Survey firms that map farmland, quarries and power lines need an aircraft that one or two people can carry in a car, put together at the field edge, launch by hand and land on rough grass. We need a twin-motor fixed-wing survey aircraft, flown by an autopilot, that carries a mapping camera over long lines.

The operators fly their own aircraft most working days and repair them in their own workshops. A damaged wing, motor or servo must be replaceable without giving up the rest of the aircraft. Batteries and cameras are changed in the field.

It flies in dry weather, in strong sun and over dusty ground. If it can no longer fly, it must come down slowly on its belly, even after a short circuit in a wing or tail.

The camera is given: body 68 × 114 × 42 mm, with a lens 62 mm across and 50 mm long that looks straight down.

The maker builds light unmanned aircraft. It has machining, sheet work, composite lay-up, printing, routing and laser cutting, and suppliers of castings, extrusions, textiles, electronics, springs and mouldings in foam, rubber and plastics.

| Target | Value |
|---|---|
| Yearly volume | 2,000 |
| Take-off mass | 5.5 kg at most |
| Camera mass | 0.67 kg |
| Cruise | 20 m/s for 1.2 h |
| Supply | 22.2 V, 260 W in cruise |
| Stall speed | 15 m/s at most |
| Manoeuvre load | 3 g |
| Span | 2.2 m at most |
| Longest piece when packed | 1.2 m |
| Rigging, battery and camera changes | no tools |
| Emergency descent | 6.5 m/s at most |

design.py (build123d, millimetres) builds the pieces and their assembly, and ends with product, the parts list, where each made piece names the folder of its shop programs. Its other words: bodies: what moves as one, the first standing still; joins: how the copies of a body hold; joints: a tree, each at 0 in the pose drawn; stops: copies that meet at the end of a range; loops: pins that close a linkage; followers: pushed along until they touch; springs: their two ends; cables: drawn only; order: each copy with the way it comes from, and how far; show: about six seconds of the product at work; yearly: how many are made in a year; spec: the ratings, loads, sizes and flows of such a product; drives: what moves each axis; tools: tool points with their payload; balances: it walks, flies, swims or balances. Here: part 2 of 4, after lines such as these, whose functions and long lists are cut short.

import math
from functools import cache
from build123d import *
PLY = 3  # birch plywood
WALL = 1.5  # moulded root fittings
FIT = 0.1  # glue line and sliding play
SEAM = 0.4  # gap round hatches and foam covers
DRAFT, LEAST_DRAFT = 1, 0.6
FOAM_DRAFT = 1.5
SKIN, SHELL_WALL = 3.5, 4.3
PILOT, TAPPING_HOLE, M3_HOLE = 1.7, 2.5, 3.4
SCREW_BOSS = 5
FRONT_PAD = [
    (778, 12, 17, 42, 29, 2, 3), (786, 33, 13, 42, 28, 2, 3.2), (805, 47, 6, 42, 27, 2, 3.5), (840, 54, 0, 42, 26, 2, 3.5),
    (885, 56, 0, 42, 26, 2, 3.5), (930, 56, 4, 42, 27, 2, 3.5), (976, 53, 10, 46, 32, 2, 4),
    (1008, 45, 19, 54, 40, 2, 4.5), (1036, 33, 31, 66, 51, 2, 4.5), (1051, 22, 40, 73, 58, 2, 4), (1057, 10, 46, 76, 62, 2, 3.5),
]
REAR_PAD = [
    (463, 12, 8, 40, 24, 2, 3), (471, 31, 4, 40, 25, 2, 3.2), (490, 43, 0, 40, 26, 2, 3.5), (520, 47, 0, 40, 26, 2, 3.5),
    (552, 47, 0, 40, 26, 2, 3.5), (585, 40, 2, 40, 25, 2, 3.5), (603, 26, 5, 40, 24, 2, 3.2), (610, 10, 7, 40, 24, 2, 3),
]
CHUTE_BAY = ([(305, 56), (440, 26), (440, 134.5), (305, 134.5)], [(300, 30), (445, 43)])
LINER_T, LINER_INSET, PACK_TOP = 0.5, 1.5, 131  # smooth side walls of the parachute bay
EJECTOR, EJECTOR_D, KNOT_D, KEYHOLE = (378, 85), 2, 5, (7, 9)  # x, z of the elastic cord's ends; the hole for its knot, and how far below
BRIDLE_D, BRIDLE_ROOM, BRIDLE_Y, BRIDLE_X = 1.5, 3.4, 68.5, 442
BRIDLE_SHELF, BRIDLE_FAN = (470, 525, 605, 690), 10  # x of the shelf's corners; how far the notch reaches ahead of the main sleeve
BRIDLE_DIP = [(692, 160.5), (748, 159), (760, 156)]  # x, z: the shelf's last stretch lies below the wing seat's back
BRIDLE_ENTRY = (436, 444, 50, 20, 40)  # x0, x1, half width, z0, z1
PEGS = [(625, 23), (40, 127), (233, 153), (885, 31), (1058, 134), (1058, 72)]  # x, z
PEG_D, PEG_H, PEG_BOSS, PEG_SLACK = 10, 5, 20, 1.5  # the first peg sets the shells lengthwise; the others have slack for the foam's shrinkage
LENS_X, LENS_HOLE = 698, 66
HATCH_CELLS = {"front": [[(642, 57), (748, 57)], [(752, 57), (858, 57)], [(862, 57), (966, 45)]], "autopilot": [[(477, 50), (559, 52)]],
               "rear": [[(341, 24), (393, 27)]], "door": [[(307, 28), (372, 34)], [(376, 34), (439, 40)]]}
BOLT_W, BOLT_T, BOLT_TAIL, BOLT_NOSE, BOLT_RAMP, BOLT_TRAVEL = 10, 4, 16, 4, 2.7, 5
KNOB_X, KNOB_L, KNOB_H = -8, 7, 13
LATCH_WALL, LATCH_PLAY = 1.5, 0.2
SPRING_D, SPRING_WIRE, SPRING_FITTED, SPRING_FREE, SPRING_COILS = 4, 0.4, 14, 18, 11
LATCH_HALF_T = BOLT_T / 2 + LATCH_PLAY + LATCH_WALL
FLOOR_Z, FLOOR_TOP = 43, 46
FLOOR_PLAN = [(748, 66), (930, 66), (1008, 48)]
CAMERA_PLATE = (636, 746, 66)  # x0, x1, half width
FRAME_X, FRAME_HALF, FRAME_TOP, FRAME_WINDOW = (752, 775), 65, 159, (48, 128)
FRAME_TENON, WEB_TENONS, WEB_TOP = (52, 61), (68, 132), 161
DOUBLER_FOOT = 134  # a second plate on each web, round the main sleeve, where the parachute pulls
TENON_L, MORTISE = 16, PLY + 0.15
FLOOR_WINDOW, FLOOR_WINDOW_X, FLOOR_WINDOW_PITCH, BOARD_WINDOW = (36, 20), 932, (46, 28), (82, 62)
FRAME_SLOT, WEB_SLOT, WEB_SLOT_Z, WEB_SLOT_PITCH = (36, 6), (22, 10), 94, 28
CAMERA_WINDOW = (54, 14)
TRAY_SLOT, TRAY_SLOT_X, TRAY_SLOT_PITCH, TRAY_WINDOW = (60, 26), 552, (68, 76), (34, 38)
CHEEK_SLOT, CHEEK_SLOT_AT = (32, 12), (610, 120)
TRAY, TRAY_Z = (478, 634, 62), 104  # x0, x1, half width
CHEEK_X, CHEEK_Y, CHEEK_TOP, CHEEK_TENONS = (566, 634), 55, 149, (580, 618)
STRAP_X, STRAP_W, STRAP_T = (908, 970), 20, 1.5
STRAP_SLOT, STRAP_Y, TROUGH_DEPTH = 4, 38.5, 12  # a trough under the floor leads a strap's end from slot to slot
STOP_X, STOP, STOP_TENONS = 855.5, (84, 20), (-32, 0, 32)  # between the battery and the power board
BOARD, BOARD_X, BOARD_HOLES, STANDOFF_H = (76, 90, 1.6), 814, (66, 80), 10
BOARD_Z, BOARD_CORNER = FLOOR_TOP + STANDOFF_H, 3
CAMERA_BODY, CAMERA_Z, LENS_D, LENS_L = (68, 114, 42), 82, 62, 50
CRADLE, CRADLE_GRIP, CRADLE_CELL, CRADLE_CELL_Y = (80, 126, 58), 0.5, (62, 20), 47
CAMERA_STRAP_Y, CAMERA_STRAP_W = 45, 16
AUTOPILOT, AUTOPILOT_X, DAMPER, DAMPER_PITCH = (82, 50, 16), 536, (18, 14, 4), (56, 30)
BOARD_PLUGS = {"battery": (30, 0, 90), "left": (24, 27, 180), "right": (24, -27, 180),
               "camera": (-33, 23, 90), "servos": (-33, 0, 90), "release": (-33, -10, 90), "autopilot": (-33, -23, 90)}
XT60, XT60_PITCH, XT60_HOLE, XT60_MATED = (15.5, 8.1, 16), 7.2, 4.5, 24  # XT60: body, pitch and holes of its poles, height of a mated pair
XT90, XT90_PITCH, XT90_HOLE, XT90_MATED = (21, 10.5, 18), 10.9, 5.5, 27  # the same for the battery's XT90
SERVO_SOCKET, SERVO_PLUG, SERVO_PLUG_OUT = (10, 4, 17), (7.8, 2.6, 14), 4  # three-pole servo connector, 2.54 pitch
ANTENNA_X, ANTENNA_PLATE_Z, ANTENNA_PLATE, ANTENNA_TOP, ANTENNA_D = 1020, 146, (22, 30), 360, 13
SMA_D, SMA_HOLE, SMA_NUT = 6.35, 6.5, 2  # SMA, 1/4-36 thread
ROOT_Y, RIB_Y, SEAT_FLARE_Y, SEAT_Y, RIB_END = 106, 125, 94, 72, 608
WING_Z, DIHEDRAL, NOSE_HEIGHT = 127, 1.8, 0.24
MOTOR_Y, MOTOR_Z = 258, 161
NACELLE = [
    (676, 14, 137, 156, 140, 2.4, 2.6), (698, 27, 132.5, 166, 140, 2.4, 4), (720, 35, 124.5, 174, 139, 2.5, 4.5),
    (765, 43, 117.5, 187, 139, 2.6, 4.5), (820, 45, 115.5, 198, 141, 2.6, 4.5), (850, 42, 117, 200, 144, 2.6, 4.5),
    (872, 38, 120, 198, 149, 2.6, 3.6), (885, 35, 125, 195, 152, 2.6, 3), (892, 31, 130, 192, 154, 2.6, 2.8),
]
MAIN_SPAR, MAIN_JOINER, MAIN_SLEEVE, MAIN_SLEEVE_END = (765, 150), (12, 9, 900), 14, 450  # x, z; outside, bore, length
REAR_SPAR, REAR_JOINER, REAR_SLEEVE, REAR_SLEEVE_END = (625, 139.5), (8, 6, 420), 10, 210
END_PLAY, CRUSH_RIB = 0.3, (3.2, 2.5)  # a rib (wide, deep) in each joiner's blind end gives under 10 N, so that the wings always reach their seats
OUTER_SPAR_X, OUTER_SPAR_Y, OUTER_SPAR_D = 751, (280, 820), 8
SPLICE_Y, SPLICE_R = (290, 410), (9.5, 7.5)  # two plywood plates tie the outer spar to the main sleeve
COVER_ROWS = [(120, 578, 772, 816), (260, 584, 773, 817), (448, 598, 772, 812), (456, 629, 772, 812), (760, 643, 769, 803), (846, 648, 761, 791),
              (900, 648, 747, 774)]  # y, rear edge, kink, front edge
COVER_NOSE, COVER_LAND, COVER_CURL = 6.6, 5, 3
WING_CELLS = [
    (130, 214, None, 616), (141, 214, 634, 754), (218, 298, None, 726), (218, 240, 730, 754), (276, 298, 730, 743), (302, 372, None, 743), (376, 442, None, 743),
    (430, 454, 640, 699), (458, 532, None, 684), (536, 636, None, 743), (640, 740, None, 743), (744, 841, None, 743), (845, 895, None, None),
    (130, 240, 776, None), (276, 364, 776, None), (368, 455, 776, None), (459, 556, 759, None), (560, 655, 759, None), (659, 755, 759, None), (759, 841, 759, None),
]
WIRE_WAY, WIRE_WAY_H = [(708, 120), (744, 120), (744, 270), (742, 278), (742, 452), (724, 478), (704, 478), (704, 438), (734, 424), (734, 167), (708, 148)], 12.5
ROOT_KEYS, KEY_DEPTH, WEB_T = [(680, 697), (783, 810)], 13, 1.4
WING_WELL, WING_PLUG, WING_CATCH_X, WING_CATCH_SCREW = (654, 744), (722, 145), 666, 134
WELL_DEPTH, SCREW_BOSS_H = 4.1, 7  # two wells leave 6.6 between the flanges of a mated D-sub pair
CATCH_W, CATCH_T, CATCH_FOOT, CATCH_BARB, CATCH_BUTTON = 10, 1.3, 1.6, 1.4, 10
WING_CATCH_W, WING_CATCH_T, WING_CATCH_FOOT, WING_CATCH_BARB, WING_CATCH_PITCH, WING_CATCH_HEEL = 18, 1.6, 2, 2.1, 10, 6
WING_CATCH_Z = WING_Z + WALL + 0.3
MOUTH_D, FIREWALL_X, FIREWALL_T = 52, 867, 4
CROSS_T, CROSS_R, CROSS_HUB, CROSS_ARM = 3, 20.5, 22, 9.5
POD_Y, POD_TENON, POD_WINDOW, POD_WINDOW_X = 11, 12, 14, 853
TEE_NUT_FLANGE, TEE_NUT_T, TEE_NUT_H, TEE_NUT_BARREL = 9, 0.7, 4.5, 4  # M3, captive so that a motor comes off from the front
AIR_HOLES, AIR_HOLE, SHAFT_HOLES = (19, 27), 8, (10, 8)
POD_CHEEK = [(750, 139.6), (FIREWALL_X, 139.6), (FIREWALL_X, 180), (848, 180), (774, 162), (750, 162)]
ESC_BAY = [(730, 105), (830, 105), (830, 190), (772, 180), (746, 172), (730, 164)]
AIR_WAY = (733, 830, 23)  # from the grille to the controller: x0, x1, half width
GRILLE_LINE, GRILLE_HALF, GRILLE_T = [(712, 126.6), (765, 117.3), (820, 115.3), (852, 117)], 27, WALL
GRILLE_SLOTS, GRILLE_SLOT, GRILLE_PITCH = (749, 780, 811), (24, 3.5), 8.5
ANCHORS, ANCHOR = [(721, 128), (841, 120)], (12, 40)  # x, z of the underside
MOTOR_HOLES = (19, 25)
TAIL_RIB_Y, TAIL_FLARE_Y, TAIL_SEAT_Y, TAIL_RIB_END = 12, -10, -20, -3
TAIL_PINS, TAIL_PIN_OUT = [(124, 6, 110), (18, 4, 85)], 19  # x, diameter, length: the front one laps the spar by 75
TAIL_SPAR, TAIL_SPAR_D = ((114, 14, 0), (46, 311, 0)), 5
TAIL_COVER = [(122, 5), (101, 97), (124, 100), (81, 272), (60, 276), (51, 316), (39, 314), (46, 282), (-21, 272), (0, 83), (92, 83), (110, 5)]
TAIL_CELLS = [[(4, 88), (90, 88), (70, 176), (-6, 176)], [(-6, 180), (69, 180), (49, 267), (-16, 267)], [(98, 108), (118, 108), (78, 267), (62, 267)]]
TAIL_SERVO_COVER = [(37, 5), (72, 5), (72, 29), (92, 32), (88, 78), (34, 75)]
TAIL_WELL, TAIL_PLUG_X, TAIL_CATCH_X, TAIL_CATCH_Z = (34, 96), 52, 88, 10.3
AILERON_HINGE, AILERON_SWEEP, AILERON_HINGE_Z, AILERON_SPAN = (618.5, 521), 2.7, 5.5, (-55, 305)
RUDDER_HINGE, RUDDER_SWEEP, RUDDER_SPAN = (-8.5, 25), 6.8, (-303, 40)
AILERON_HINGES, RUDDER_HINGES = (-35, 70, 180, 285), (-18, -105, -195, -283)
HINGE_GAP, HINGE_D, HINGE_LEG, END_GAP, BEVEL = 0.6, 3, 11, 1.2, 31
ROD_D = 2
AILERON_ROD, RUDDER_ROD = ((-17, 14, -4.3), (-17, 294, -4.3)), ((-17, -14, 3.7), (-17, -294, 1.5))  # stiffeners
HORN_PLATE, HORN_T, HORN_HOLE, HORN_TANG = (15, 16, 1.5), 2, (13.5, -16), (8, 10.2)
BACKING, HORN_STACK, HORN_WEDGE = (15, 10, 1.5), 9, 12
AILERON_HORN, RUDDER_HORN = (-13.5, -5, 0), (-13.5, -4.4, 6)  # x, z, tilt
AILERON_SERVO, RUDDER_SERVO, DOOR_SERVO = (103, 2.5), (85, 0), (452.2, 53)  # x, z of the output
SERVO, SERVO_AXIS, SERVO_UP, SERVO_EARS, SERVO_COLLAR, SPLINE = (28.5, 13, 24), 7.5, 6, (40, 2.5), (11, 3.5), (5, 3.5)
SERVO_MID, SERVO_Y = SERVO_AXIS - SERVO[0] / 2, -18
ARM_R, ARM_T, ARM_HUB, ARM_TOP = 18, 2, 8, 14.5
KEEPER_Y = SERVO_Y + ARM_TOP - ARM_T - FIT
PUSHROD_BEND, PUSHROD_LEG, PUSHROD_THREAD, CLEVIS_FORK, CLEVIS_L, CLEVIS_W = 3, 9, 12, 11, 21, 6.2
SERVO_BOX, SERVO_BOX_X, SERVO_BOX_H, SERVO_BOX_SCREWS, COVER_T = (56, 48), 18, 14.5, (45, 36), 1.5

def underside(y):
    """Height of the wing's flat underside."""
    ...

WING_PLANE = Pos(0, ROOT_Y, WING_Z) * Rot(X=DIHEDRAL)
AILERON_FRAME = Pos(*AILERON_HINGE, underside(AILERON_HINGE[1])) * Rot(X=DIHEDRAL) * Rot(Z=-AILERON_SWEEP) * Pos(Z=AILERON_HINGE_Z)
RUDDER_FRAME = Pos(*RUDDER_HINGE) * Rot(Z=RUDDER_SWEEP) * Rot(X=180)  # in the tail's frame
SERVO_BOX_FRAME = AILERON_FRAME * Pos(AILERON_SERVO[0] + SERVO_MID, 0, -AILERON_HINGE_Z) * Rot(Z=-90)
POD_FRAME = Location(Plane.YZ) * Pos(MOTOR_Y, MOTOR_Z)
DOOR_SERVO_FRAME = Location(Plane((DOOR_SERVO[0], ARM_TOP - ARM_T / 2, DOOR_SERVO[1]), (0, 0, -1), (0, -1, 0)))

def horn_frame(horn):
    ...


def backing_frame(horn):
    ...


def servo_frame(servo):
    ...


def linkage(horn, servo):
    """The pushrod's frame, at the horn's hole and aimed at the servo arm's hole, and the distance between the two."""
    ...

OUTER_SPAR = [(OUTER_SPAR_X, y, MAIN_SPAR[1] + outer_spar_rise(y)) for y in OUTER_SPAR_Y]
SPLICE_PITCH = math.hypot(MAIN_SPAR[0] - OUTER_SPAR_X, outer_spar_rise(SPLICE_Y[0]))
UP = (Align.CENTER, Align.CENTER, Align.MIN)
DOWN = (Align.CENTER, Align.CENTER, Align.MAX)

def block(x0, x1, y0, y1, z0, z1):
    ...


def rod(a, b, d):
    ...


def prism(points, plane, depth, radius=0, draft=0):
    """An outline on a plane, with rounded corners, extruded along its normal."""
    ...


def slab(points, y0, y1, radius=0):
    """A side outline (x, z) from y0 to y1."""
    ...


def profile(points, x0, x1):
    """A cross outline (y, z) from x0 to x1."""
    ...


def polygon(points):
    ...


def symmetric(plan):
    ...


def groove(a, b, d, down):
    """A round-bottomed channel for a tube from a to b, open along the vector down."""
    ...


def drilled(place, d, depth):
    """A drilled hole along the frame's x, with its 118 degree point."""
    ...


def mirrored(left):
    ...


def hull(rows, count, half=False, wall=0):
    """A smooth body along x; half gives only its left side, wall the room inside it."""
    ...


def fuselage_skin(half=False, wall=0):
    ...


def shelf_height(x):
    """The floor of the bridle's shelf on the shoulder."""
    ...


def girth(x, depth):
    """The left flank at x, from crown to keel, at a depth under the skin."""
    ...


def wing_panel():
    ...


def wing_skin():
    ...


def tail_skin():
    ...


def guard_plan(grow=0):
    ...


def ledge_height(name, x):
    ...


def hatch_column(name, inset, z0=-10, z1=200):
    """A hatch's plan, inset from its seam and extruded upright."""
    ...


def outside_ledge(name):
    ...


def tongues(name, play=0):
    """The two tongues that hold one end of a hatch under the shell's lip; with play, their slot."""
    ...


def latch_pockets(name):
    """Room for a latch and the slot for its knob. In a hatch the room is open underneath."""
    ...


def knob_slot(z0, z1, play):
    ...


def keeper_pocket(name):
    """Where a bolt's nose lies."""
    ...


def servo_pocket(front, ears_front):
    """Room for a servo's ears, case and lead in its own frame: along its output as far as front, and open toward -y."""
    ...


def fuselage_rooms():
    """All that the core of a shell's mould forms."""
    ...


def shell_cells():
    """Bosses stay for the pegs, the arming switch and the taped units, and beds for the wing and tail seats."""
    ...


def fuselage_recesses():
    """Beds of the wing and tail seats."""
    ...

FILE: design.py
def bridle_notches():
    """The shelf on the shoulder, which dips to the main sleeve so that the cord can swing from aft to upright, and the notch down to the rear sleeve."""
    main_x, (rear_x, rear_z), start = MAIN_SPAR[0], REAR_SPAR, BRIDLE_X - BRIDLE_ROOM / 2
    shelf = [(start, 190), *((x, shelf_height(x)) for x in (start, *BRIDLE_SHELF)), *BRIDLE_DIP, (main_x + BRIDLE_FAN - 4, BRIDLE_DIP[-1][1]), (main_x + BRIDLE_FAN, 190)]
    rear = [(rear_x - 5, 190), (rear_x - 3, rear_z), (rear_x + 3, rear_z), (rear_x + 10, 190)]
    return [slab(outline, BRIDLE_Y + 0.2 * k, 110) for k, outline in enumerate((shelf, rear))]


def bridle_groove(side):
    """Over the back on both shells, and on down the left one to the door."""
    x = BRIDLE_X - BRIDLE_ROOM / 2
    floor = girth(x, BRIDLE_ROOM)
    limit = [(-1, 190), (110, 190), *([(110, 0), (BRIDLE_ENTRY[2] - 1, 0), (BRIDLE_ENTRY[2] - 1, 100), (-1, 100)] if side > 0 else [(110, shelf_height(x) + 0.5), (-1, shelf_height(x) + 0.5)])]
    with BuildPart() as way:
        add(profile(limit, x, x + BRIDLE_ROOM))
        add(Pos(-1) * Solid.extrude(Face(Wire([floor, *Wire.make_polygon([floor @ 1, (x, -5, 0), (x, -5, (floor @ 0).Z), floor @ 0], close=False).edges()])), (BRIDLE_ROOM + 2, 0, 0)), mode=Mode.SUBTRACT)
    return way.part


def left_pockets():
    """The release servo's pocket, which is open to the parachute bay, and the bridle's way past the door."""
    return [*(DOOR_SERVO_FRAME * room for room in servo_pocket(ARM_TOP, ARM_TOP)), block(*BRIDLE_ENTRY[:2], -1, *BRIDLE_ENTRY[2:])]


def pegs(play=0):
    """Cones on the left shell's joint face; with play, their sockets in the right shell."""
    with BuildPart() as cones:
        for k, (x, z) in enumerate(PEGS):
            with BuildSketch(Plane((x, 1, z), (1, 0, 0), (0, -1, 0))):
                if play and k:
                    SlotOverall(PEG_D + 2 * PEG_SLACK, PEG_D + 2 * play)
                else:
                    Circle(PEG_D / 2 + play)
            extrude(amount=PEG_H + 1 + 3 * play, taper=10)
    return cones.solids()


@cache
def shell_blank(side):
    with BuildPart() as blank:
        add(fuselage_skin(half=True))
        add(fuselage_recesses(), mode=Mode.SUBTRACT)
        for room in (*bridle_notches(), bridle_groove(side)):
            add(room, mode=Mode.SUBTRACT)
    return blank.part


def plain_shell(side):
    with BuildPart() as shell:
        add(shell_blank(side))
        add(fuselage_rooms(), mode=Mode.SUBTRACT)
        add(shell_cells(), mode=Mode.SUBTRACT)
    return shell.part


def make_left_shell():
    with BuildPart() as shell:
        add(plain_shell(1))
        add(left_pockets(), mode=Mode.SUBTRACT)
        add(pegs())
    return shell.part


def make_right_shell():
    with BuildPart() as shell:
        add(plain_shell(-1))
        mirror(about=Plane.XZ, mode=Mode.REPLACE)
        add(pegs(FIT), mode=Mode.SUBTRACT)
    return shell.part


def hatch_cells(name):
    start, depth = (80, -70) if name == "door" else (140, 50)
    with BuildPart() as cells:
        add([prism(symmetric(plan), Plane.XY.offset(start), depth, 5, DRAFT) for plan in HATCH_CELLS[name]])
        add(fuselage_skin(wall=SKIN), mode=Mode.INTERSECT)
    return cells.part


def hatch_pockets(name):
    if name == "door":
        return [keeper_pocket(name), hatch_cells(name)]
    clear_of_webs = [block(FRAME_X[0] - 1, FRAME_X[1] + PLY + 1, k * (FRAME_HALF - 3 * PLY), k * 70, 150, WEB_TOP + 0.5) for k in (-1, 1)]
    return [*latch_pockets(name), hatch_cells(name), *clear_of_webs * (name == "front")]


@cache
def hatch_blank(name):
    with BuildPart() as blank:
        add(hatch_column(name, SEAM))
        add(outside_ledge(name), mode=Mode.INTERSECT)
        add(fuselage_skin(), mode=Mode.INTERSECT)
        add(tongues(name))
    return blank.part


def hatch(name):
    with BuildPart() as lid:
        add(hatch_blank(name))
        add(hatch_pockets(name), mode=Mode.SUBTRACT)
    return lid.part


def make_front_hatch():
    return hatch("front")


def make_autopilot_hatch():
    return hatch("autopilot")


def make_rear_cover():
    return hatch("rear")


def make_parachute_door():
    return hatch("door")


def pad(rows):
    with BuildPart() as skid:
        add(hull(rows, 24))
        add(fuselage_skin(), mode=Mode.SUBTRACT)
    return skid.part


def make_front_pad():
    return pad(FRONT_PAD)


def make_rear_pad():
    return pad(REAR_PAD)


# ---- Hatch latch: the bolt slides along x and leaves the body at x = 0
def latch_plan(grow):
    wide, narrow = BOLT_W / 2 + grow, SPRING_D / 2 + 0.1 + grow
    shoulder, end = -BOLT_TAIL - BOLT_TRAVEL - grow + LATCH_PLAY, -BOLT_TAIL - SPRING_FITTED - grow + LATCH_PLAY
    return symmetric([(end, narrow), (shoulder, narrow), (shoulder, wide), (0, wide)])


def make_latch_body():
    top = BOLT_T / 2 + LATCH_PLAY
    with BuildPart() as body:
        add(prism(latch_plan(LATCH_PLAY + LATCH_WALL), Plane.XY.offset(top), -top - LATCH_HALF_T, draft=DRAFT))
        channel = [(x if x else 1, y) for x, y in latch_plan(LATCH_PLAY)]
        add(prism(channel, Plane.XY.offset(top), -2 * top, draft=LEAST_DRAFT), mode=Mode.SUBTRACT)
    return body.part


def make_latch_lid():
    top = BOLT_T / 2 + LATCH_PLAY
    with BuildPart() as lid:
        add(prism(latch_plan(LATCH_PLAY + LATCH_WALL), Plane.XY.offset(top), LATCH_WALL))
        add(knob_slot(0, KNOB_H, 0.4), mode=Mode.SUBTRACT)
    return lid.part


def bolt_hollows(grow=0):
    """Knob, nose and tail are cored out from below."""
    hollows = []
    for x, length, depth in ((KNOB_X, KNOB_L - 3, KNOB_H), (-1.7, 3, BOLT_T / 2), (-13.2, 2.6, BOLT_T / 2)):
        with BuildPart() as hollow:
            for z, lean in ((0, 0), (depth + grow, depth * math.tan(math.radians(LEAST_DRAFT)))):
                with BuildSketch(Plane.XY.offset(z - BOLT_T / 2)):
                    with Locations((x, 0)):
                        RectangleRounded(length + 2 * (grow - lean), BOLT_W - 3.3 + 2 * (grow - lean), 1)
            loft()
        hollows.append(hollow.part)
    return hollows


def bolt_ramp(beyond=1):
    """The lead-in under the nose, on which the bolt is pushed back as a hatch shuts."""
    foot, top = -BOLT_T / 2, BOLT_RAMP - BOLT_T / 2
    return slab([(BOLT_NOSE - BOLT_RAMP - 1, foot - 1), (BOLT_NOSE, top), (BOLT_NOSE + beyond, top), (BOLT_NOSE + beyond, foot - 1)], -BOLT_W, BOLT_W)


def make_latch_bolt():
    with BuildPart() as bolt:
        with BuildSketch(Plane.XY.offset(-BOLT_T / 2)):
            with Locations(((BOLT_NOSE - BOLT_TAIL) / 2, 0)):
                Rectangle(BOLT_TAIL + BOLT_NOSE, BOLT_W)
        extrude(amount=BOLT_T, taper=LEAST_DRAFT)
        add(bolt_ramp(), mode=Mode.SUBTRACT)
        with BuildSketch(Plane.XY.offset(BOLT_T / 2)):
            with Locations((KNOB_X, 0)):
                RectangleRounded(KNOB_L, BOLT_W - 0.3, 2.5)
        extrude(amount=KNOB_H - BOLT_T / 2, taper=LEAST_DRAFT)
        fillet(bolt.edges().group_by(Axis.Z)[-1], 1)
        add(bolt_hollows(), mode=Mode.SUBTRACT)
    return bolt.part


def tube(outside, bore, length):
    with BuildPart() as part:
        with BuildSketch():
            Circle(outside / 2)
            if bore:
                Circle(bore / 2, mode=Mode.SUBTRACT)
        extrude(amount=length)
    return part.part


def make_latch_spring():
    return tube(SPRING_D, SPRING_D - 2 * SPRING_WIRE, SPRING_FITTED)  # the room that its coils take


# ---- Control surfaces
def surface_room(span):
    """The cut-out for a control surface, in the hinge's frame."""
    return block(-120, HINGE_GAP, span[0] - END_GAP, span[1] + END_GAP, -40, 40)


def surface_blank(span):
    """What is kept of the skin behind the hinge: a nose with two bevels."""
    back = HINGE_GAP + 20 * math.tan(math.radians(BEVEL))
    return slab([(-HINGE_GAP, -0.8), (-HINGE_GAP, 0.8), (-back, 20.8), (-110, 20.8), (-110, -20.8), (-back, -20.8)], *span)


def hinge_holes(frame, stations, way):
    """Place, diameter and depth."""
    return [(frame * Pos(Y=y) * Rot(Z=90 - 90 * way), HINGE_D, HINGE_LEG + 0.5) for y in stations]


def surface_pockets(horn, stiffener):
    """Beds of the horn and its backing plate, the slot for its tang, and the stiffener's groove."""
    (hx, hy), (bx, by), (tx, ty) = ((size[0] / 2 + FIT, size[1] / 2 + FIT) for size in (HORN_PLATE, BACKING, (HORN_TANG[0], HORN_T)))
    return [horn_frame(horn) * block(-hx, hx, -hy, hy, -5, 0), horn_frame(horn) * block(-tx, tx, -ty, ty, -1, 14),
            groove(*stiffener, ROD_D + FIT, (0, 0, math.copysign(6, stiffener[0][2]))), backing_frame(horn) * block(-bx, bx, -by, by, 0, 5)]


@cache
def surface_moulding(name):
    skin, frame, span, horn, stiffener = {"aileron": (wing_panel, AILERON_FRAME, AILERON_SPAN, AILERON_HORN, AILERON_ROD),
                                          "ruddervator": (tail_skin, RUDDER_FRAME, RUDDER_SPAN, RUDDER_HORN, RUDDER_ROD)}[name]
    with BuildPart() as surface:
        add(frame * surface_blank(span))
        add(skin(), mode=Mode.INTERSECT)
        add([frame * pocket for pocket in surface_pockets(horn, stiffener)], mode=Mode.SUBTRACT)
    return surface.part


@cache
def make_left_aileron():
    with BuildPart() as aileron:
        add(surface_moulding("aileron"))
        add([drilled(*hole) for hole in hinge_holes(AILERON_FRAME, AILERON_HINGES, -1)], mode=Mode.SUBTRACT)
    return aileron.part


def make_right_aileron():
    return mirrored(make_left_aileron())


@cache
def make_left_ruddervator():
    with BuildPart() as ruddervator:
        add(surface_moulding("ruddervator"))
        add([drilled(*hole) for hole in hinge_holes(RUDDER_FRAME, RUDDER_HINGES, -1)], mode=Mode.SUBTRACT)
    return ruddervator.part


def make_right_ruddervator():
    return mirrored(make_left_ruddervator())


def make_horn():
    (length, width, thick), (hole_x, hole_z) = HORN_PLATE, HORN_HOLE
    with BuildPart() as horn:
        with BuildSketch(Plane.XZ):
            Rectangle(length, thick, align=(Align.CENTER, Align.MAX))
        extrude(amount=width / 2, both=True, taper=LEAST_DRAFT)
        fillet([edge for edge in horn.edges() if abs(edge.center().Y) > width / 2 - FIT and edge.length < 2 * thick], 1.5)
        with BuildSketch(Plane.XZ) as blade:
            with BuildLine():
                Polyline((1 - length / 2, -thick / 2), (hole_x - 1, hole_z - 3), (hole_x + 4, hole_z - 3), (hole_x + 3, hole_z + 3), (length / 2 - 1.5, -thick / 2), close=True)
            make_face()
            fillet(blade.vertices().group_by(Axis.Y)[0], 2.5)
            with Locations((hole_x, hole_z)):
                Circle((ROD_D + FIT) / 2, mode=Mode.SUBTRACT)
            with Locations((0, HORN_TANG[1])):
                Rectangle(HORN_TANG[0], HORN_TANG[1] + thick * 0.6, align=(Align.CENTER, Align.MAX))
        extrude(amount=HORN_T / 2, both=True)
    return horn.part


def make_backing_plate():
    with BuildPart() as plate:
        with BuildSketch():
            RectangleRounded(*BACKING[:2], 1.5)
            with Locations((0.15, 0)):
                Rectangle(HORN_TANG[0] + 0.9, HORN_T + 2 * FIT, mode=Mode.SUBTRACT)
        extrude(amount=BACKING[2])
    return plate.part


def pushrod_length(horn, servo):
    """From the threaded end, inside the clevis, to the axis of the bent leg."""
    return round(linkage(horn, servo)[1] - CLEVIS_FORK - 2, 1)


def pushrod(length):
    """The leg's axis is y; the threaded end lies at -x."""
    with BuildPart() as wire:
        with BuildLine():
            Line((-length, 0), (-PUSHROD_BEND, 0))
            RadiusArc((-PUSHROD_BEND, 0), (0, -PUSHROD_BEND), PUSHROD_BEND)
            Line((0, -PUSHROD_BEND), (0, -PUSHROD_LEG))
        with BuildSketch(Plane.YZ.offset(-length)):
            Circle(ROD_D / 2)
        sweep()
    return wire.part


def make_aileron_pushrod():
    return pushrod(pushrod_length(AILERON_HORN, AILERON_SERVO))


def make_ruddervator_pushrod():
    return pushrod(pushrod_length(RUDDER_HORN, RUDDER_SERVO))


# ---- Wing
def servo_box_envelope(grow=0, higher=0):
    with BuildPart() as box:
        with BuildSketch(Plane.XY.offset(COVER_T)):
            with Locations((SERVO_BOX_X, 0)):
                RectangleRounded(SERVO_BOX[0] + 2 * grow, SERVO_BOX[1] + 2 * grow, 4 + grow)
        extrude(amount=SERVO_BOX_H + higher, taper=2)
    return box.part


SERVO_BOX_HOLES = [(SERVO_BOX_X + i * SERVO_BOX_SCREWS[0] / 2, k * SERVO_BOX_SCREWS[1] / 2) for i in (-1, 1) for k in (-1, 1)]


def lead_notch():
    with BuildPart() as notch:
        with BuildSketch(Plane.XY.offset(COVER_T)):
            with Locations((SERVO_BOX_X + SERVO_BOX[0] / 2, 0)):
                Rectangle(8, SERVO_SOCKET[0] + 2)
        extrude(amount=WIRE_WAY_H - COVER_T, taper=3)
    return notch.part


def make_servo_tray():
    floor, ear = COVER_T + SERVO[1], -SERVO_Y
    with BuildPart() as room:
        with BuildSketch(Plane.XY.offset(COVER_T)):
            with Locations((SERVO_BOX_X, 0)):
                RectangleRounded(SERVO_BOX[0] - 3, SERVO_BOX[1] - 3, 2.5)
        extrude(amount=SERVO[1], taper=2)
        for x, y in SERVO_BOX_HOLES:  # screw bosses, each tied to the wall
            with Locations((x, y, floor)):
                Cone(2.15, 2.3, SERVO[1], align=DOWN, mode=Mode.SUBTRACT)
            with BuildSketch(Plane.XY.offset(floor)):
                with Locations((x, y + math.copysign(3, y))):
                    Rectangle(1.1, 6)
            extrude(amount=-9, taper=LEAST_DRAFT, mode=Mode.SUBTRACT)
        for x in (ear + FIT + 0.65, ear - SERVO_EARS[1] - FIT - 0.65):  # ribs on both sides of the servo's ears
            for k in (-1, 1):
                with BuildSketch(Plane.XY.offset(floor)) as rib:
                    with Locations((x, k * (SERVO[0] / 2 + FIT + 5))):
                        Rectangle(1.3, 10)
                extrude(rib.sketch, amount=-10, taper=LEAST_DRAFT, mode=Mode.SUBTRACT)
    with BuildPart() as tray:
        add(servo_box_envelope())
        add(room.part, mode=Mode.SUBTRACT)
        with Locations(*[(x, y, COVER_T) for x, y in SERVO_BOX_HOLES]):
            Cone(PILOT / 2 + 0.02, PILOT / 2 - 0.1, SERVO[1] - 1, align=UP, mode=Mode.SUBTRACT)
        add(lead_notch(), mode=Mode.SUBTRACT)
    return tray.part


def make_servo_cover():
    with BuildPart() as cover:
        with BuildSketch():
            with Locations((SERVO_BOX_X, 0)):
                RectangleRounded(SERVO_BOX[0], SERVO_BOX[1], 4)
            with Locations((-SERVO_Y - ARM_TOP + ARM_T / 2, 0)):
                SlotOverall(36, ARM_T + 1.4, rotation=90, mode=Mode.SUBTRACT)
            with Locations(*SERVO_BOX_HOLES):
                Circle(TAPPING_HOLE / 2, mode=Mode.SUBTRACT)
        extrude(amount=COVER_T)
    return cover.part


def grille_band(low, high, margin=5):
    """What lies between two heights over the nacelle's belly line."""
    (x0, z0), (x1, z1) = GRILLE_LINE[0], GRILLE_LINE[-1]
    line = [(x0 - 4, z0 + 0.9), *GRILLE_LINE[1:-1], (x1 + 4, z1 + 0.4)]
    with BuildPart() as band:
        with BuildSketch(Plane.XZ):
            with BuildLine():
                under, over = (Spline(*[(x, z + lift) for x, z in line]) for lift in (low, high))
                for end, run in ((0, Vector(-margin, 0)), (1, Vector(margin, 0))):
                    Polyline(under @ end, under @ end + run, over @ end + run, over @ end)
            make_face()
        extrude(amount=GRILLE_HALF + margin, both=True)
    return band.part


def grille_sheet(low, high, grow=0):
    (x0, _), (x1, _) = GRILLE_LINE[0], GRILLE_LINE[-1]
    with BuildPart() as sheet:
        add(grille_band(low, high))
        with BuildSketch():
            with Locations(((x0 + x1) / 2, 0)):
                RectangleRounded(x1 - x0 + 2 * grow, 2 * (GRILLE_HALF + grow), 7 + grow)
        extrude(amount=200, mode=Mode.INTERSECT)
    return sheet.part


def grille_screw_seats():
    return [(x, 0, z - COVER_T) for x, z in ANCHORS]


def make_grille():
    with BuildPart() as grille:
        with Locations(*[(x, 0, z) for x, z in ANCHORS]):  # cups for the screw heads
            Cone(4.2, 3.8, 8, align=DOWN)
        add(grille_sheet(GRILLE_T / 2, 12), mode=Mode.INTERSECT)
        add(grille_sheet(0, GRILLE_T))
        with Locations(*grille_screw_seats()):
            Cone(2.6, 2.4, 5, align=DOWN, mode=Mode.SUBTRACT)
        with BuildSketch(Plane.XY.offset(100)):
            with Locations(*[(x, 0) for x in GRILLE_SLOTS]):
                with GridLocations(0, GRILLE_PITCH, 1, 5):
                    SlotOverall(*GRILLE_SLOT)
            with Locations(*[(x, 0) for x, _ in ANCHORS]):
                Circle(TAPPING_HOLE / 2)
        extrude(amount=40, mode=Mode.SUBTRACT)
    return grille.part


def make_grille_anchor():
    with BuildPart() as anchor:
        with BuildSketch():
            RectangleRounded(*ANCHOR, 1)
        extrude(amount=WALL)
        with BuildSketch():
            Circle(SCREW_BOSS / 2)
        extrude(amount=SCREW_BOSS_H, taper=DRAFT)
        Hole(PILOT / 2)
    return anchor.part


def cover_room(play=0, rows=COVER_ROWS):
    """What the spar cover takes of the wing's underside. Its glue face is flat, and rises with the nose."""
    sections = []
    for k, (y, rear, kink, front) in enumerate(rows):
        curl = COVER_CURL * (y >= COVER_ROWS[-1][0])
        y += 2.5 * play * ((k == len(rows) - 1) - (k == 0))  # the long way the foam's shrinkage strays most
        flat, nose = underside(y) + curl + SKIN, underside(y) + curl + COVER_NOSE
        sections.append(Wire.make_polygon([(x, y, z) for x, z in [
            (rear - play, 80), (rear - play, flat), (kink, flat), (front - COVER_LAND, nose), (front + play, nose), (front + play, 80)]]))
    return Solid.make_loft(sections, ruled=True)


def cover_edge(y, column):
    a, b = next(pair for pair in zip(COVER_ROWS, COVER_ROWS[1:]) if y <= pair[1][0])
    return a[column] + (b[column] - a[column]) * (y - a[0]) / (b[0] - a[0])


@cache
def wing_cells():
    """Open to the spar cover, and roofed by the wall of wing and nacelle."""
    columns = []
    for y0, y1, x0, x1 in WING_CELLS:
        rear = [(x0 or cover_edge(y, 1) + COVER_LAND, y) for y in (y1, y0)]
        front = [(x1 or cover_edge(y, 3) - COVER_LAND - 0.5, y) for y in (y0, y1)]
        columns.append(prism([*rear, *front], Plane.XY.offset(underside(y0) + 1), 66, 4, DRAFT))
    with BuildPart() as roof:
        add([Pos(Z=-SKIN) * wing_panel(), Pos(Y=MOTOR_Y) * hull(NACELLE, 22, wall=SKIN)])
    with BuildPart() as cells:
        add(columns)
        add(roof.part, mode=Mode.INTERSECT)
    return cells.part


@cache
def wing_bays():
    """Pockets that the wing shares with its spar cover: grille and its anchors, air passage, controller, servo and catch."""
    nacelle, half = Pos(Y=MOTOR_Y), POD_Y + PLY + FIT
    return [nacelle * grille_sheet(-8, GRILLE_T, 0.2), SERVO_BOX_FRAME * servo_box_envelope(FIT),
            SERVO_BOX_FRAME * prism([(SERVO_BOX_X + i * (SERVO_BOX[0] / 2 + 0.2), k * (SERVO_BOX[1] / 2 + 0.2)) for i, k in ((-1, -1), (1, -1), (1, 1), (-1, 1))], Plane.XY.offset(COVER_T), -6, 4.2),
            nacelle * block(*AIR_WAY[:2], -AIR_WAY[2], AIR_WAY[2], 105, underside(MOTOR_Y) - 1), nacelle * block(MAIN_SPAR[0], AIR_WAY[1], -half, half, 105, MAIN_SPAR[1]),
            *(nacelle * block(px - ANCHOR[0] / 2 - FIT, px + ANCHOR[0] / 2 + FIT, -ANCHOR[1] / 2 - FIT, ANCHOR[1] / 2 + FIT, 110, pz + WALL) for px, pz in ANCHORS),
            *(nacelle * rod((px, 0, pz), (px, 0, pz + SCREW_BOSS_H + 2), SCREW_BOSS + 0.4) for px, pz in ANCHORS),
            block(WING_CATCH_X - WING_CATCH_W / 2 - 1, WING_CATCH_X + WING_CATCH_W / 2 + 1, RIB_Y - 1, RIB_Y + CATCH_BUTTON + 2, 120, WING_CATCH_Z + 5.5)]


def sleeve_channel(x, z, d, end):
    wide, deep = CRUSH_RIB
    with BuildPart() as channel:
        add(groove((x, RIB_Y - 1, z), (x, end + END_PLAY + deep, z), d + FIT, (0, 0, -22)))
        add(block(x - wide / 2, x + wide / 2, end + END_PLAY, end + 2 * deep, 100, 180), mode=Mode.SUBTRACT)
    return channel.part


@cache
def wing_pockets():
    """All that is open to the wing's underside, but for its cells."""
    half = POD_Y + PLY + FIT
    a, b = (Vector(p) for p in OUTER_SPAR)
    past = (b - a).normalized()
    return [*wing_bays(), cover_room(SEAM), Pos(Y=MOTOR_Y) * slab(ESC_BAY, -half, half),
            sleeve_channel(*MAIN_SPAR, MAIN_SLEEVE, MAIN_SLEEVE_END), sleeve_channel(*REAR_SPAR, REAR_SLEEVE, REAR_SLEEVE_END),
            groove(tuple(a - past * 2), tuple(b + past * 2), OUTER_SPAR_D + FIT, (0, 0, -18)),
            block(OUTER_SPAR_X, MAIN_SPAR[0], OUTER_SPAR_Y[0] - 1, MAIN_SLEEVE_END + END_PLAY, 125, MAIN_SPAR[1] - 1),
            *(block(OUTER_SPAR_X - 12, MAIN_SPAR[0] + 13, y - PLY / 2 - FIT, y + PLY / 2 + FIT, 125, MAIN_SPAR[1] + SPLICE_R[0] + END_PLAY) for y in SPLICE_Y),
            split(prism(WIRE_WAY, Plane.XY.offset(120), 60), Plane(WING_PLANE).offset(WIRE_WAY_H), Keep.BOTTOM, mode=Mode.PRIVATE),
            block(WIRE_WAY[0][0], WIRE_WAY[1][0], RIB_Y - 1, WIRE_WAY[-1][1], 120, WING_PLUG[1] + 6)]


def nacelle_mouth(front=900):
    """Room for motor, firewall and pod cheeks, open to the front."""
    half = POD_Y + PLY + FIT
    return [POD_FRAME * rod((0, 0, FIREWALL_X), (0, 0, front), MOUTH_D), POD_FRAME * rod((0, 0, FIREWALL_X - 9), (0, 0, front), MOUTH_D - 1.6),
            block(ESC_BAY[1][0] - 1, front, MOTOR_Y - half, MOTOR_Y + half, POD_CHEEK[0][1] - 0.2, POD_CHEEK[2][1] + 1)]


@cache
def wing_blank():
    """The wing's outside, with the keys that enter the root rib."""
    with BuildPart() as blank:
        add(wing_skin())
        add([block(RIB_END - 0.5, 860, ROOT_Y - 5, RIB_Y, 110, 180), AILERON_FRAME * surface_room(AILERON_SPAN)], mode=Mode.SUBTRACT)
        add([block(x0, x1, RIB_Y - KEY_DEPTH, RIB_Y + 1, WING_Z + 8, WING_Z + 24) for x0, x1 in ROOT_KEYS])
    return blank.part


@cache
def make_left_wing():
    with BuildPart() as wing:
        add(wing_blank())
        add([*wing_pockets(), *nacelle_mouth()], mode=Mode.SUBTRACT)
        add(wing_cells(), mode=Mode.SUBTRACT)
        add([drilled(*hole) for hole in hinge_holes(AILERON_FRAME, AILERON_HINGES, 1)], mode=Mode.SUBTRACT)
    return wing.part


def make_right_wing():
    return mirrored(make_left_wing())

@cache
def make_left_spar_cover():
    with BuildPart() as cover:
        add(cover_room())
        add(wing_blank(), mode=Mode.INTERSECT)
        add(wing_bays(), mode=Mode.SUBTRACT)
    return cover.part


def make_right_spar_cover():
    return mirrored(make_left_spar_cover())


# ---- Tail
TAIL_GLUE_Z, TAIL_SERVO_Z = -TAIL_SPAR_D / 2 - FIT, -SERVO[1] / 2 - FIT


def tail_cover_room(plan, top, play=0):
    """What a cover takes of the tail's underside."""
    with BuildPart() as room:
        with BuildSketch(Plane.XY.offset(top)):
            add(polygon(plan))
            if play:
                offset(amount=play, kind=Kind.INTERSECTION)
        extrude(amount=20, dir=(0, 0, -1))
    return room.part


@cache
def tail_cells(way):
    """In the tail (way 1) and in its spar cover (way -1)."""
    with BuildPart() as cells:
        add([prism(plan, Plane.XY.offset(TAIL_GLUE_Z - way), 16 * way, 4, DRAFT) for plan in TAIL_CELLS])
        add(Pos(Z=-way * SKIN) * tail_skin(), mode=Mode.INTERSECT)
    return cells.part


def tail_pockets():
    """Open to the underside: the covers' beds, the spar's channel, the servo's pocket with the way for its lead, and the notch for the catch buttons."""
    a, b = (Vector(p) for p in TAIL_SPAR)
    past = (b - a).normalized()
    servo = [*servo_pocket(ARM_TOP + 4, SERVO_EARS[1] + FIT), block(TAIL_PLUG_X - RUDDER_SERVO[0], -20, -SERVO[1], SERVO[1] / 2 + FIT, 6, 40)]
    return [tail_cover_room(TAIL_COVER, TAIL_GLUE_Z, SEAM), tail_cover_room(TAIL_SERVO_COVER, TAIL_SERVO_Z, FIT),
            groove(tuple(a - past * 10), tuple(b + past), TAIL_SPAR_D + FIT, (0, 0, -6)), *(RUDDER_FRAME * servo_frame(RUDDER_SERVO) * room for room in servo),
            block(TAIL_CATCH_X - CATCH_W / 2 - 1, TAIL_CATCH_X + CATCH_W / 2 + 1, 0, TAIL_RIB_Y + CATCH_BUTTON + 1.5, -20, 20), tail_arm_window()]


def tail_arm_window():
    return RUDDER_FRAME * block(RUDDER_SERVO[0] - 12, RUDDER_SERVO[0] + 12, SERVO_Y + ARM_TOP - 5, SERVO_Y + ARM_TOP + 4, -20, 8)


def tail_pin_holes():
    """Place, diameter and depth."""
    return [(Pos(x, TAIL_RIB_Y) * Rot(Z=90), d + FIT, length - TAIL_PIN_OUT - TAIL_RIB_Y + 0.5) for x, d, length in TAIL_PINS]


@cache
def tail_blank():
    with BuildPart() as blank:
        add(tail_skin())
        add([block(-100, 200, -5, TAIL_RIB_Y, -20, 20), RUDDER_FRAME * surface_room(RUDDER_SPAN)], mode=Mode.SUBTRACT)
        add([guard_plan(0.2) & block(0, 200, 0, 40, k * TAIL_CATCH_Z, k * 20) for k in (-1, 1)], mode=Mode.SUBTRACT)  # beds of the guards
    return blank.part


@cache
def make_left_tail():
    with BuildPart() as tail:
        add(tail_blank())
        add(tail_pockets(), mode=Mode.SUBTRACT)
        add(tail_cells(1), mode=Mode.SUBTRACT)
        add([drilled(*hole) for hole in (*tail_pin_holes(), *hinge_holes(RUDDER_FRAME, RUDDER_HINGES, 1))], mode=Mode.SUBTRACT)
    return tail.part


def make_right_tail():
    return mirrored(make_left_tail())


def tail_cover(plan, top):
    with BuildPart() as cover:
        add(tail_cover_room(plan, top))
        add(tail_blank(), mode=Mode.INTERSECT)
    return cover.part


@cache
def make_left_tail_strip():
    with BuildPart() as strip:
        add(tail_cover(TAIL_COVER, TAIL_GLUE_Z))
        add(tail_cells(-1), mode=Mode.SUBTRACT)
    return strip.part


def make_right_tail_strip():
    return mirrored(make_left_tail_strip())


@cache
def make_left_tail_lid():
    return tail_cover(TAIL_SERVO_COVER, TAIL_SERVO_Z)


def make_right_tail_lid():
    return mirrored(make_left_tail_lid())


# ---- Plywood and sheet, drawn flat
BOARD_POSTS = [(BOARD_X + i * BOARD_HOLES[0] / 2, k * BOARD_HOLES[1] / 2) for i in (-1, 1) for k in (-1, 1)]


def make_battery_floor():
    with BuildPart() as floor:
        with BuildSketch() as plan:
            add(polygon(symmetric(FLOOR_PLAN)))
            fillet(plan.vertices(), 3)
            with Locations(*[(x, k * STRAP_Y) for x in STRAP_X for k in (-1, 1)]):
                SlotOverall(STRAP_W + 4, STRAP_SLOT, mode=Mode.SUBTRACT)
            with Locations(*[(STOP_X + PLY / 2, y) for y in STOP_TENONS]):
                Rectangle(MORTISE, TENON_L + 0.15, mode=Mode.SUBTRACT)
            with Locations(*[(x + PLY / 2, k * sum(FRAME_TENON) / 2) for x in FRAME_X for k in (-1, 1)]):
                Rectangle(MORTISE, FRAME_TENON[1] - FRAME_TENON[0] + 0.15, mode=Mode.SUBTRACT)
            with Locations(*BOARD_POSTS):
                Circle(M3_HOLE / 2, mode=Mode.SUBTRACT)
            with Locations((BOARD_X - 5, 0)):
                RectangleRounded(*BOARD_WINDOW, 8, mode=Mode.SUBTRACT)
            with Locations((FLOOR_WINDOW_X, 0)):
                with GridLocations(*FLOOR_WINDOW_PITCH, 3, 2):
                    RectangleRounded(*FLOOR_WINDOW, 5, mode=Mode.SUBTRACT)
        extrude(amount=PLY)
    return floor.part


def make_battery_stop():
    with BuildPart() as stop:
        with BuildSketch() as outline:
            Rectangle(*STOP, align=(Align.CENTER, Align.MIN))
            fillet(outline.vertices().group_by(Axis.Y)[-1], 6)
            with Locations(*[(y, 0) for y in STOP_TENONS]):
                Rectangle(TENON_L, 2 * PLY)
        extrude(amount=PLY)
    return stop.part


def make_bay_liner():
    """Drawn in side view. The ejector's knot goes through the keyhole and is drawn up its slit."""
    (x0, _), (x1, _), (_, top), _ = CHUTE_BAY[0]
    x0, x1, top, entry = x0 + LINER_INSET, x1 - LINER_INSET, top - LINER_INSET, BRIDLE_ENTRY[0] - 8
    (hole, below), (x, z) = KEYHOLE, EJECTOR
    with BuildPart() as liner:
        with BuildSketch() as outline:
            add(polygon([(x0, ledge_height("door", x0) + SEAM), (entry, ledge_height("door", entry) + SEAM), (x1, BRIDLE_ENTRY[4] + 3), (x1, top), (x0, top)]))
            fillet(outline.vertices(), 5)
            with Locations((x, z - below / 2)):
                SlotCenterToCenter(below, EJECTOR_D + 2 * FIT, rotation=90, mode=Mode.SUBTRACT)
            with Locations((x, z - below)):
                Circle(hole / 2, mode=Mode.SUBTRACT)
        extrude(amount=LINER_T)
    return liner.part


def make_spar_splice():
    """The main sleeve passes at the origin, the outer spar on +x."""
    with BuildPart() as splice:
        with BuildSketch():
            Circle(SPLICE_R[0])
            with Locations((SPLICE_PITCH / 2, 0)):
                SlotCenterToCenter(SPLICE_PITCH, 2 * SPLICE_R[1])
            Circle((MAIN_SLEEVE + FIT) / 2, mode=Mode.SUBTRACT)
            with Locations((SPLICE_PITCH, 0)):
                Circle(OUTER_SPAR_D / 2 + FIT, mode=Mode.SUBTRACT)
        extrude(amount=PLY)
    return splice.part


def make_camera_plate():
    x0, x1, half = CAMERA_PLATE
    with BuildPart() as plate:
        with BuildSketch():
            with Locations(((x0 + x1) / 2, 0)):
                RectangleRounded(x1 - x0, 2 * half, 3)
            with Locations((LENS_X, 0)):
                Circle(LENS_HOLE / 2, mode=Mode.SUBTRACT)
                with GridLocations(CRADLE[0] + 2 * STRAP_T, 2 * CAMERA_STRAP_Y, 2, 2):
                    SlotOverall(CAMERA_STRAP_W + 4, STRAP_SLOT, rotation=90, mode=Mode.SUBTRACT)
                with GridLocations(0, 2 * CRADLE_CELL_Y, 1, 2):
                    SlotOverall(*CAMERA_WINDOW, mode=Mode.SUBTRACT)
        extrude(amount=PLY)
    return plate.part


def make_spar_frame():
    half, top = FRAME_WINDOW
    with BuildPart() as frame:
        with BuildSketch():
            with Locations((0, FLOOR_TOP)):
                Rectangle(2 * FRAME_HALF, FRAME_TOP - FLOOR_TOP, align=(Align.CENTER, Align.MIN))
                RectangleRounded(2 * half, 2 * (top - FLOOR_TOP), 8, mode=Mode.SUBTRACT)
                with GridLocations(sum(FRAME_TENON), 0, 2, 1):
                    Rectangle(FRAME_TENON[1] - FRAME_TENON[0], 2 * PLY)
            with Locations(*[(k * FRAME_HALF, z) for k in (-1, 1) for z in WEB_TENONS]):
                Rectangle(2 * PLY, TENON_L + 0.15, mode=Mode.SUBTRACT)
            with Locations(*[(k * (half + FRAME_HALF - 1) / 2, sum(WEB_TENONS) / 2) for k in (-1, 1)]):
                SlotOverall(*FRAME_SLOT, rotation=90, mode=Mode.SUBTRACT)
        extrude(amount=PLY)
    return frame.part


def make_spar_web():
    x0, x1 = FRAME_X[0] + PLY, FRAME_X[1]
    with BuildPart() as web:
        with BuildSketch():
            with Locations(((x0 + x1) / 2, FLOOR_TOP)):
                Rectangle(x1 - x0, WEB_TOP - FLOOR_TOP, align=(Align.CENTER, Align.MIN))
            with Locations(*[((x0 + x1) / 2, z) for z in WEB_TENONS]):
                Rectangle(x1 - x0 + 2 * PLY, TENON_L)
            with Locations(MAIN_SPAR):
                Circle((MAIN_SLEEVE + FIT) / 2, mode=Mode.SUBTRACT)
            with Locations((MAIN_SPAR[0], WEB_SLOT_Z)):
                with GridLocations(0, WEB_SLOT_PITCH, 1, 3):
                    SlotOverall(*WEB_SLOT, rotation=90, mode=Mode.SUBTRACT)
        extrude(amount=PLY)
    return web.part


def make_web_doubler():
    x0, x1 = FRAME_X[0] + PLY, FRAME_X[1]
    with BuildPart() as doubler:
        with BuildSketch():
            with Locations(((x0 + x1) / 2, DOUBLER_FOOT)):
                Rectangle(x1 - x0, WEB_TOP - DOUBLER_FOOT, align=(Align.CENTER, Align.MIN))
            with Locations(MAIN_SPAR):
                Circle((MAIN_SLEEVE + FIT) / 2, mode=Mode.SUBTRACT)
        extrude(amount=PLY)
    return doubler.part


def make_autopilot_tray():
    x0, x1, half = TRAY
    with BuildPart() as tray:
        with BuildSketch():
            with Locations(((x0 + x1) / 2, 0)):
                RectangleRounded(x1 - x0, 2 * half, 3)
            with Locations(*[(x, k * (CHEEK_Y + PLY / 2)) for x in CHEEK_TENONS for k in (-1, 1)]):
                Rectangle(TENON_L + 0.15, MORTISE, mode=Mode.SUBTRACT)
            with Locations((TRAY_SLOT_X, 0)):
                with GridLocations(*TRAY_SLOT_PITCH, 2, 2):
                    SlotOverall(*TRAY_SLOT, mode=Mode.SUBTRACT)
            with Locations((AUTOPILOT_X, 0)):
                RectangleRounded(*TRAY_WINDOW, 5, mode=Mode.SUBTRACT)
        extrude(amount=PLY)
    return tray.part


def make_tray_cheek():
    (x0, x1), foot = CHEEK_X, TRAY_Z + PLY
    with BuildPart() as cheek:
        with BuildSketch() as outline:
            add(polygon([(x0, foot), (x1, foot), (x1, CHEEK_TOP), (x1 - 22, CHEEK_TOP), (x0, foot + 10)]))
            fillet(outline.vertices().group_by(Axis.Y)[-1], 4)
            with Locations(*[(x, foot) for x in CHEEK_TENONS]):
                Rectangle(TENON_L, 2 * PLY)
            with Locations(REAR_SPAR):
                Circle((REAR_SLEEVE + FIT) / 2, mode=Mode.SUBTRACT)
            with Locations(CHEEK_SLOT_AT):
                SlotOverall(*CHEEK_SLOT, mode=Mode.SUBTRACT)
        extrude(amount=PLY)
    return cheek.part


def make_antenna_plate():
    with BuildPart() as plate:
        with BuildSketch():
            RectangleRounded(*ANTENNA_PLATE, 2)
            Circle(SMA_HOLE / 2, mode=Mode.SUBTRACT)
        extrude(amount=PLY)
    return plate.part


MOTOR_SCREWS = [(MOTOR_HOLES[0] / 2, 0), (-MOTOR_HOLES[0] / 2, 0), (0, MOTOR_HOLES[1] / 2), (0, -MOTOR_HOLES[1] / 2)]
CROSS_SCREWS = [(CROSS_R, 0), (-CROSS_R, 0), (0, CROSS_R), (0, -CROSS_R)]
COUNTERSINK = 6.72  # ISO 10642 M3


def make_firewall():
    with BuildPart() as firewall:
        with BuildSketch():
            Circle(MOUTH_D / 2 - FIT)
            with Locations(*CROSS_SCREWS):
                Circle(TEE_NUT_BARREL / 2 - 0.04, mode=Mode.SUBTRACT)
            with GridLocations(2 * POD_Y + PLY, 0, 2, 1):
                Rectangle(MORTISE, POD_TENON + 0.15, mode=Mode.SUBTRACT)
            Circle(SHAFT_HOLES[0] / 2, mode=Mode.SUBTRACT)
            with GridLocations(*AIR_HOLES, 2, 2):  # cooling air and the motor's leads
                Circle(AIR_HOLE / 2, mode=Mode.SUBTRACT)
        extrude(amount=FIREWALL_T)
    return firewall.part


def make_pod_cheek():
    with BuildPart() as cheek:
        with BuildSketch():
            add(polygon(POD_CHEEK))
            with Locations((FIREWALL_X, MOTOR_Z)):
                Rectangle(2 * FIREWALL_T, POD_TENON)
            with Locations(MAIN_SPAR):
                Circle((MAIN_SLEEVE + FIT) / 2, mode=Mode.SUBTRACT)
            with Locations((POD_WINDOW_X, MOTOR_Z)):
                Circle(POD_WINDOW / 2, mode=Mode.SUBTRACT)
        extrude(amount=PLY)
    return cheek.part


def make_cross_mount():
    with BuildPart() as cross:
        with BuildSketch() as outline:
            Circle(CROSS_HUB / 2)
            with PolarLocations(0, 2, angular_range=180):
                SlotCenterToCenter(2 * CROSS_R, CROSS_ARM)
            fillet([v for v in outline.vertices() if abs(math.hypot(v.X, v.Y) - CROSS_HUB / 2) < 1e-3 and min(abs(v.X), abs(v.Y)) > 1], 2)
            Circle(SHAFT_HOLES[1] / 2, mode=Mode.SUBTRACT)
            with Locations(*CROSS_SCREWS):
                Circle(M3_HOLE / 2, mode=Mode.SUBTRACT)
        extrude(amount=CROSS_T)
        with Locations(*[Pos(x, y) * Rot(X=180) for x, y in MOTOR_SCREWS]):
            CounterSinkHole(M3_HOLE / 2, COUNTERSINK / 2, CROSS_T, 90)
    return cross.part


def cradle_cells():
    with BuildPart() as cells:
        with BuildSketch():
            with GridLocations(0, 2 * CRADLE_CELL_Y, 1, 2):
                RectangleRounded(*CRADLE_CELL, 4)
        extrude(amount=CAMERA_Z - FLOOR_TOP - SHELL_WALL, taper=FOAM_DRAFT)
    return cells.part


def make_camera_cradle():
    length, width, height = CRADLE
    seat = CAMERA_Z - FLOOR_TOP
    with BuildPart() as cradle:
        with BuildSketch():
            RectangleRounded(length, width, 8)
        extrude(amount=height, taper=FOAM_DRAFT)
        with BuildSketch(Plane.XY.offset(seat)):  # grips the camera's body
            RectangleRounded(CAMERA_BODY[0] - 2 * CRADLE_GRIP, CAMERA_BODY[1] - 2 * CRADLE_GRIP, 6)
            with Locations((CAMERA_BODY[0] / 2, 0)):
                Rectangle(length, 44)
        extrude(amount=height, mode=Mode.SUBTRACT)
        Hole(LENS_D / 2 + 1)
        add(cradle_cells(), mode=Mode.SUBTRACT)
    return cradle.part


def make_power_board():
    with BuildPart() as board:
        with BuildSketch():
            RectangleRounded(*BOARD[:2], BOARD_CORNER)
            with GridLocations(*BOARD_HOLES, 2, 2):
                Circle(1.6, mode=Mode.SUBTRACT)
            for names, pitch, hole in ((("left", "right"), XT60_PITCH, XT60_HOLE), (("battery",), XT90_PITCH, XT90_HOLE)):
                with Locations(*[Location((x, y), turn) for x, y, turn in (BOARD_PLUGS[name] for name in names)]):
                    with GridLocations(pitch, 0, 2, 1):
                        Circle(hole / 2, mode=Mode.SUBTRACT)
        extrude(amount=BOARD[2])
    return board.part


# ---- Bought parts, modelled by their outsides
def case(size, radius):
    """A box with round corners that stands on z = 0."""
    with BuildPart() as box:
        with BuildSketch():
            RectangleRounded(size[0], size[1], radius)
        extrude(amount=size[2])
        chamfer(box.edges().group_by(Axis.Z)[-1], min(radius / 2, 1))
    return box.part


def turned(profile):
    """A profile (r, z) revolved about z."""
    with BuildPart() as part:
        with BuildSketch(Plane.XZ):
            add(polygon(profile))
        revolve(axis=Axis.Z)
    return part.part


def screw(d, length, head, high, tip, hexagon=0):
    with BuildPart() as part:
        add(turned([(0, -length), (tip / 2, -length), (d / 2, -length + (d - tip)), (d / 2, 0), (head / 2, 0), (head / 2, high * 0.4), (head * 0.3, high), (0, high)]))
        with BuildSketch(Plane.XY.offset(high)):
            if hexagon:
                RegularPolygon(hexagon / 2, 6, major_radius=False)
            else:
                Rectangle(d, 0.5)
                Rectangle(0.5, d)
        extrude(amount=-high * 0.6, mode=Mode.SUBTRACT)
    return part.part


def make_tapping_screw():
    return screw(2.2, 6.5, 4.2, 1.83, 0.4)


def make_link_screw():
    return screw(2, 6, 4, 1.6, 1.6)


def make_board_screw():
    return screw(3, 6, 5.7, 1.65, 2.5, 2)


def make_firewall_screw():
    return screw(3, 8, 5.7, 1.65, 2.5, 2)


def make_motor_screw():
    with BuildPart() as part:
        add(turned([(0, -6), (1.2, -6), (1.5, -5.7), (1.5, -1.86), (COUNTERSINK / 2, 0), (0, 0)]))
        with BuildSketch():
            RegularPolygon(1, 6, major_radius=False)
        extrude(amount=-1.1, mode=Mode.SUBTRACT)
    return part.part


def hexagon(flats, bore, high):
    with BuildPart() as part:
        with BuildSketch():
            RegularPolygon(flats / 2, 6, major_radius=False)
            Circle(bore / 2, mode=Mode.SUBTRACT)
        extrude(amount=high)
    return part.part


def make_tee_nut():
    r, barrel, end = TEE_NUT_FLANGE / 2, TEE_NUT_BARREL / 2, TEE_NUT_T - TEE_NUT_H
    return turned([(1.5, TEE_NUT_T), (r, TEE_NUT_T), (r, 0), (barrel, 0), (barrel, end), (1.5, end)])  # without the prongs that bite into the wood


HEXAGON_STANDOFF_M = 3  # thread, major diameter
HEXAGON_STANDOFF_L = STANDOFF_H
HEXAGON_STANDOFF_AF = 5.5  # width across flats
HEXAGON_STANDOFF_DEPTH = 5.0  # thread depth from each end; half of L where it runs right through


def make_hexagon_standoff_standoff():
    up = (Align.CENTER, Align.CENTER, Align.MIN)
    with BuildPart() as standoff:
        Cylinder(0.59 * HEXAGON_STANDOFF_AF, HEXAGON_STANDOFF_L, align=up)
        chamfer(standoff.edges().filter_by(GeomType.CIRCLE), 0.08 * HEXAGON_STANDOFF_AF)  # turned ends, which cut the hexagon's corners
        with BuildSketch():
            RegularPolygon(HEXAGON_STANDOFF_AF / 2, 6, major_radius=False, rotation=30)
        extrude(amount=HEXAGON_STANDOFF_L, mode=Mode.INTERSECT)
        with Locations((0, 0, 0), (0, 0, HEXAGON_STANDOFF_L - HEXAGON_STANDOFF_DEPTH)):
            Cylinder(HEXAGON_STANDOFF_M / 2, HEXAGON_STANDOFF_DEPTH, align=up, mode=Mode.SUBTRACT)  # threads, at their major diameter
    return standoff.part


def make_servo_case():
    with BuildPart() as servo:
        with Locations((SERVO_MID, 0, SERVO_UP - SERVO[2])):
            add(case(SERVO, 0.8))
        with BuildSketch():
            with Locations((SERVO_MID, 0)):
                RectangleRounded(SERVO_EARS[0], SERVO[1], 1)
                with GridLocations(SERVO_EARS[0] - 5, 0, 2, 1):
                    Circle(1, mode=Mode.SUBTRACT)
        extrude(amount=SERVO_EARS[1])
        with BuildSketch(Plane.XY.offset(SERVO_UP)):
            Circle(SERVO_COLLAR[0] / 2)
            with Locations((-6.5, 0)):
                Circle(3)
            Circle(SPLINE[0] / 2 + FIT, mode=Mode.SUBTRACT)
        extrude(amount=SERVO_COLLAR[1])
    return servo.part


SPLINE_TOP = SERVO_UP + SERVO_COLLAR[1] + SPLINE[1]


def make_servo_output():
    return turned([(0, SERVO_UP + FIT), (SPLINE[0] / 2, SERVO_UP + FIT), (SPLINE[0] / 2, SPLINE_TOP), (1, SPLINE_TOP), (1, SPLINE_TOP - 5.8), (0, SPLINE_TOP - 5.8)])


def make_servo_arm():
    with BuildPart() as arm:
        with BuildSketch(Plane.XY.offset(ARM_TOP)):
            add(polygon(symmetric([(0, 3.4), (12, 2.2), (ARM_R, 2.2)])))
            with Locations((ARM_R, 0)):
                Circle(2.2)
                Circle((ROD_D + FIT) / 2, mode=Mode.SUBTRACT)
        extrude(amount=-ARM_T)
        with Locations((0, 0, ARM_TOP)):
            Cylinder(ARM_HUB / 2, ARM_TOP - SPLINE_TOP + 3, align=DOWN)
        with Locations((0, 0, SPLINE_TOP)):  # 25-tooth spline
            Cylinder(SPLINE[0] / 2 - 0.02, 4, align=DOWN, mode=Mode.SUBTRACT)
        Hole(1.1)
    return arm.part


def make_clevis():
    """Screwed along the pushrod to trim the surface; on the horn it cannot turn, and so keeps its setting."""
    with BuildPart() as clevis:
        with BuildSketch(Plane.XZ):
            with Locations((CLEVIS_FORK / 2, 0)):
                SlotCenterToCenter(CLEVIS_FORK, 5)
        extrude(amount=CLEVIS_W / 2, both=True)
        add(rod((CLEVIS_FORK, 0, 0), (CLEVIS_L, 0, 0), 4.6))
        add([block(-4, CLEVIS_FORK - 1, -HORN_T / 2 - FIT, HORN_T / 2 + FIT, -4, 4), rod((CLEVIS_FORK, 0, 0), (CLEVIS_L, 0, 0), ROD_D),
             rod((0, -4, 0), (0, 0, 0), 2), rod((0, 0, 0), (0, 4, 0), 2.1)], mode=Mode.SUBTRACT)
    return clevis.part


def make_pushrod_keeper():
    """A leaf over the pushrod's leg, behind the servo arm, and jaws that snap onto its shank."""
    shank = KEEPER_Y
    with BuildPart() as keeper:
        with BuildSketch():
            with Locations((-4.25, 0)):
                RectangleRounded(13.5, 5, 0.5)
            Circle((ROD_D + FIT) / 2, mode=Mode.SUBTRACT)
        extrude(amount=1.5)
        add(block(-10.5, -7, -2.5, 2.5, shank - 2, 0))
        add([rod((-11, 0, shank), (-6, 0, shank), ROD_D + 0.04), block(-11, -6, -0.7, 0.7, shank - 3, 0)], mode=Mode.SUBTRACT)
    return keeper.part


def hinge_leg():
    return Rot(Y=90) * turned([(0, 1.6), (HINGE_D / 2, 1.6), (HINGE_D / 2, HINGE_LEG - 1.5), (0.6, HINGE_LEG), (0, HINGE_LEG)])


def make_hinge_fork():
    with BuildPart() as fork:
        Sphere(1.45)
        add([hinge_leg(), block(0, 1.7, -1, 1, -0.6, 0.6)])
        add(rod((0, -0.5, 0), (0, 0.5, 0), 3), mode=Mode.SUBTRACT)
        add(rod((0, -0.6, 0), (0, 0.6, 0), 0.8))
    return fork.part
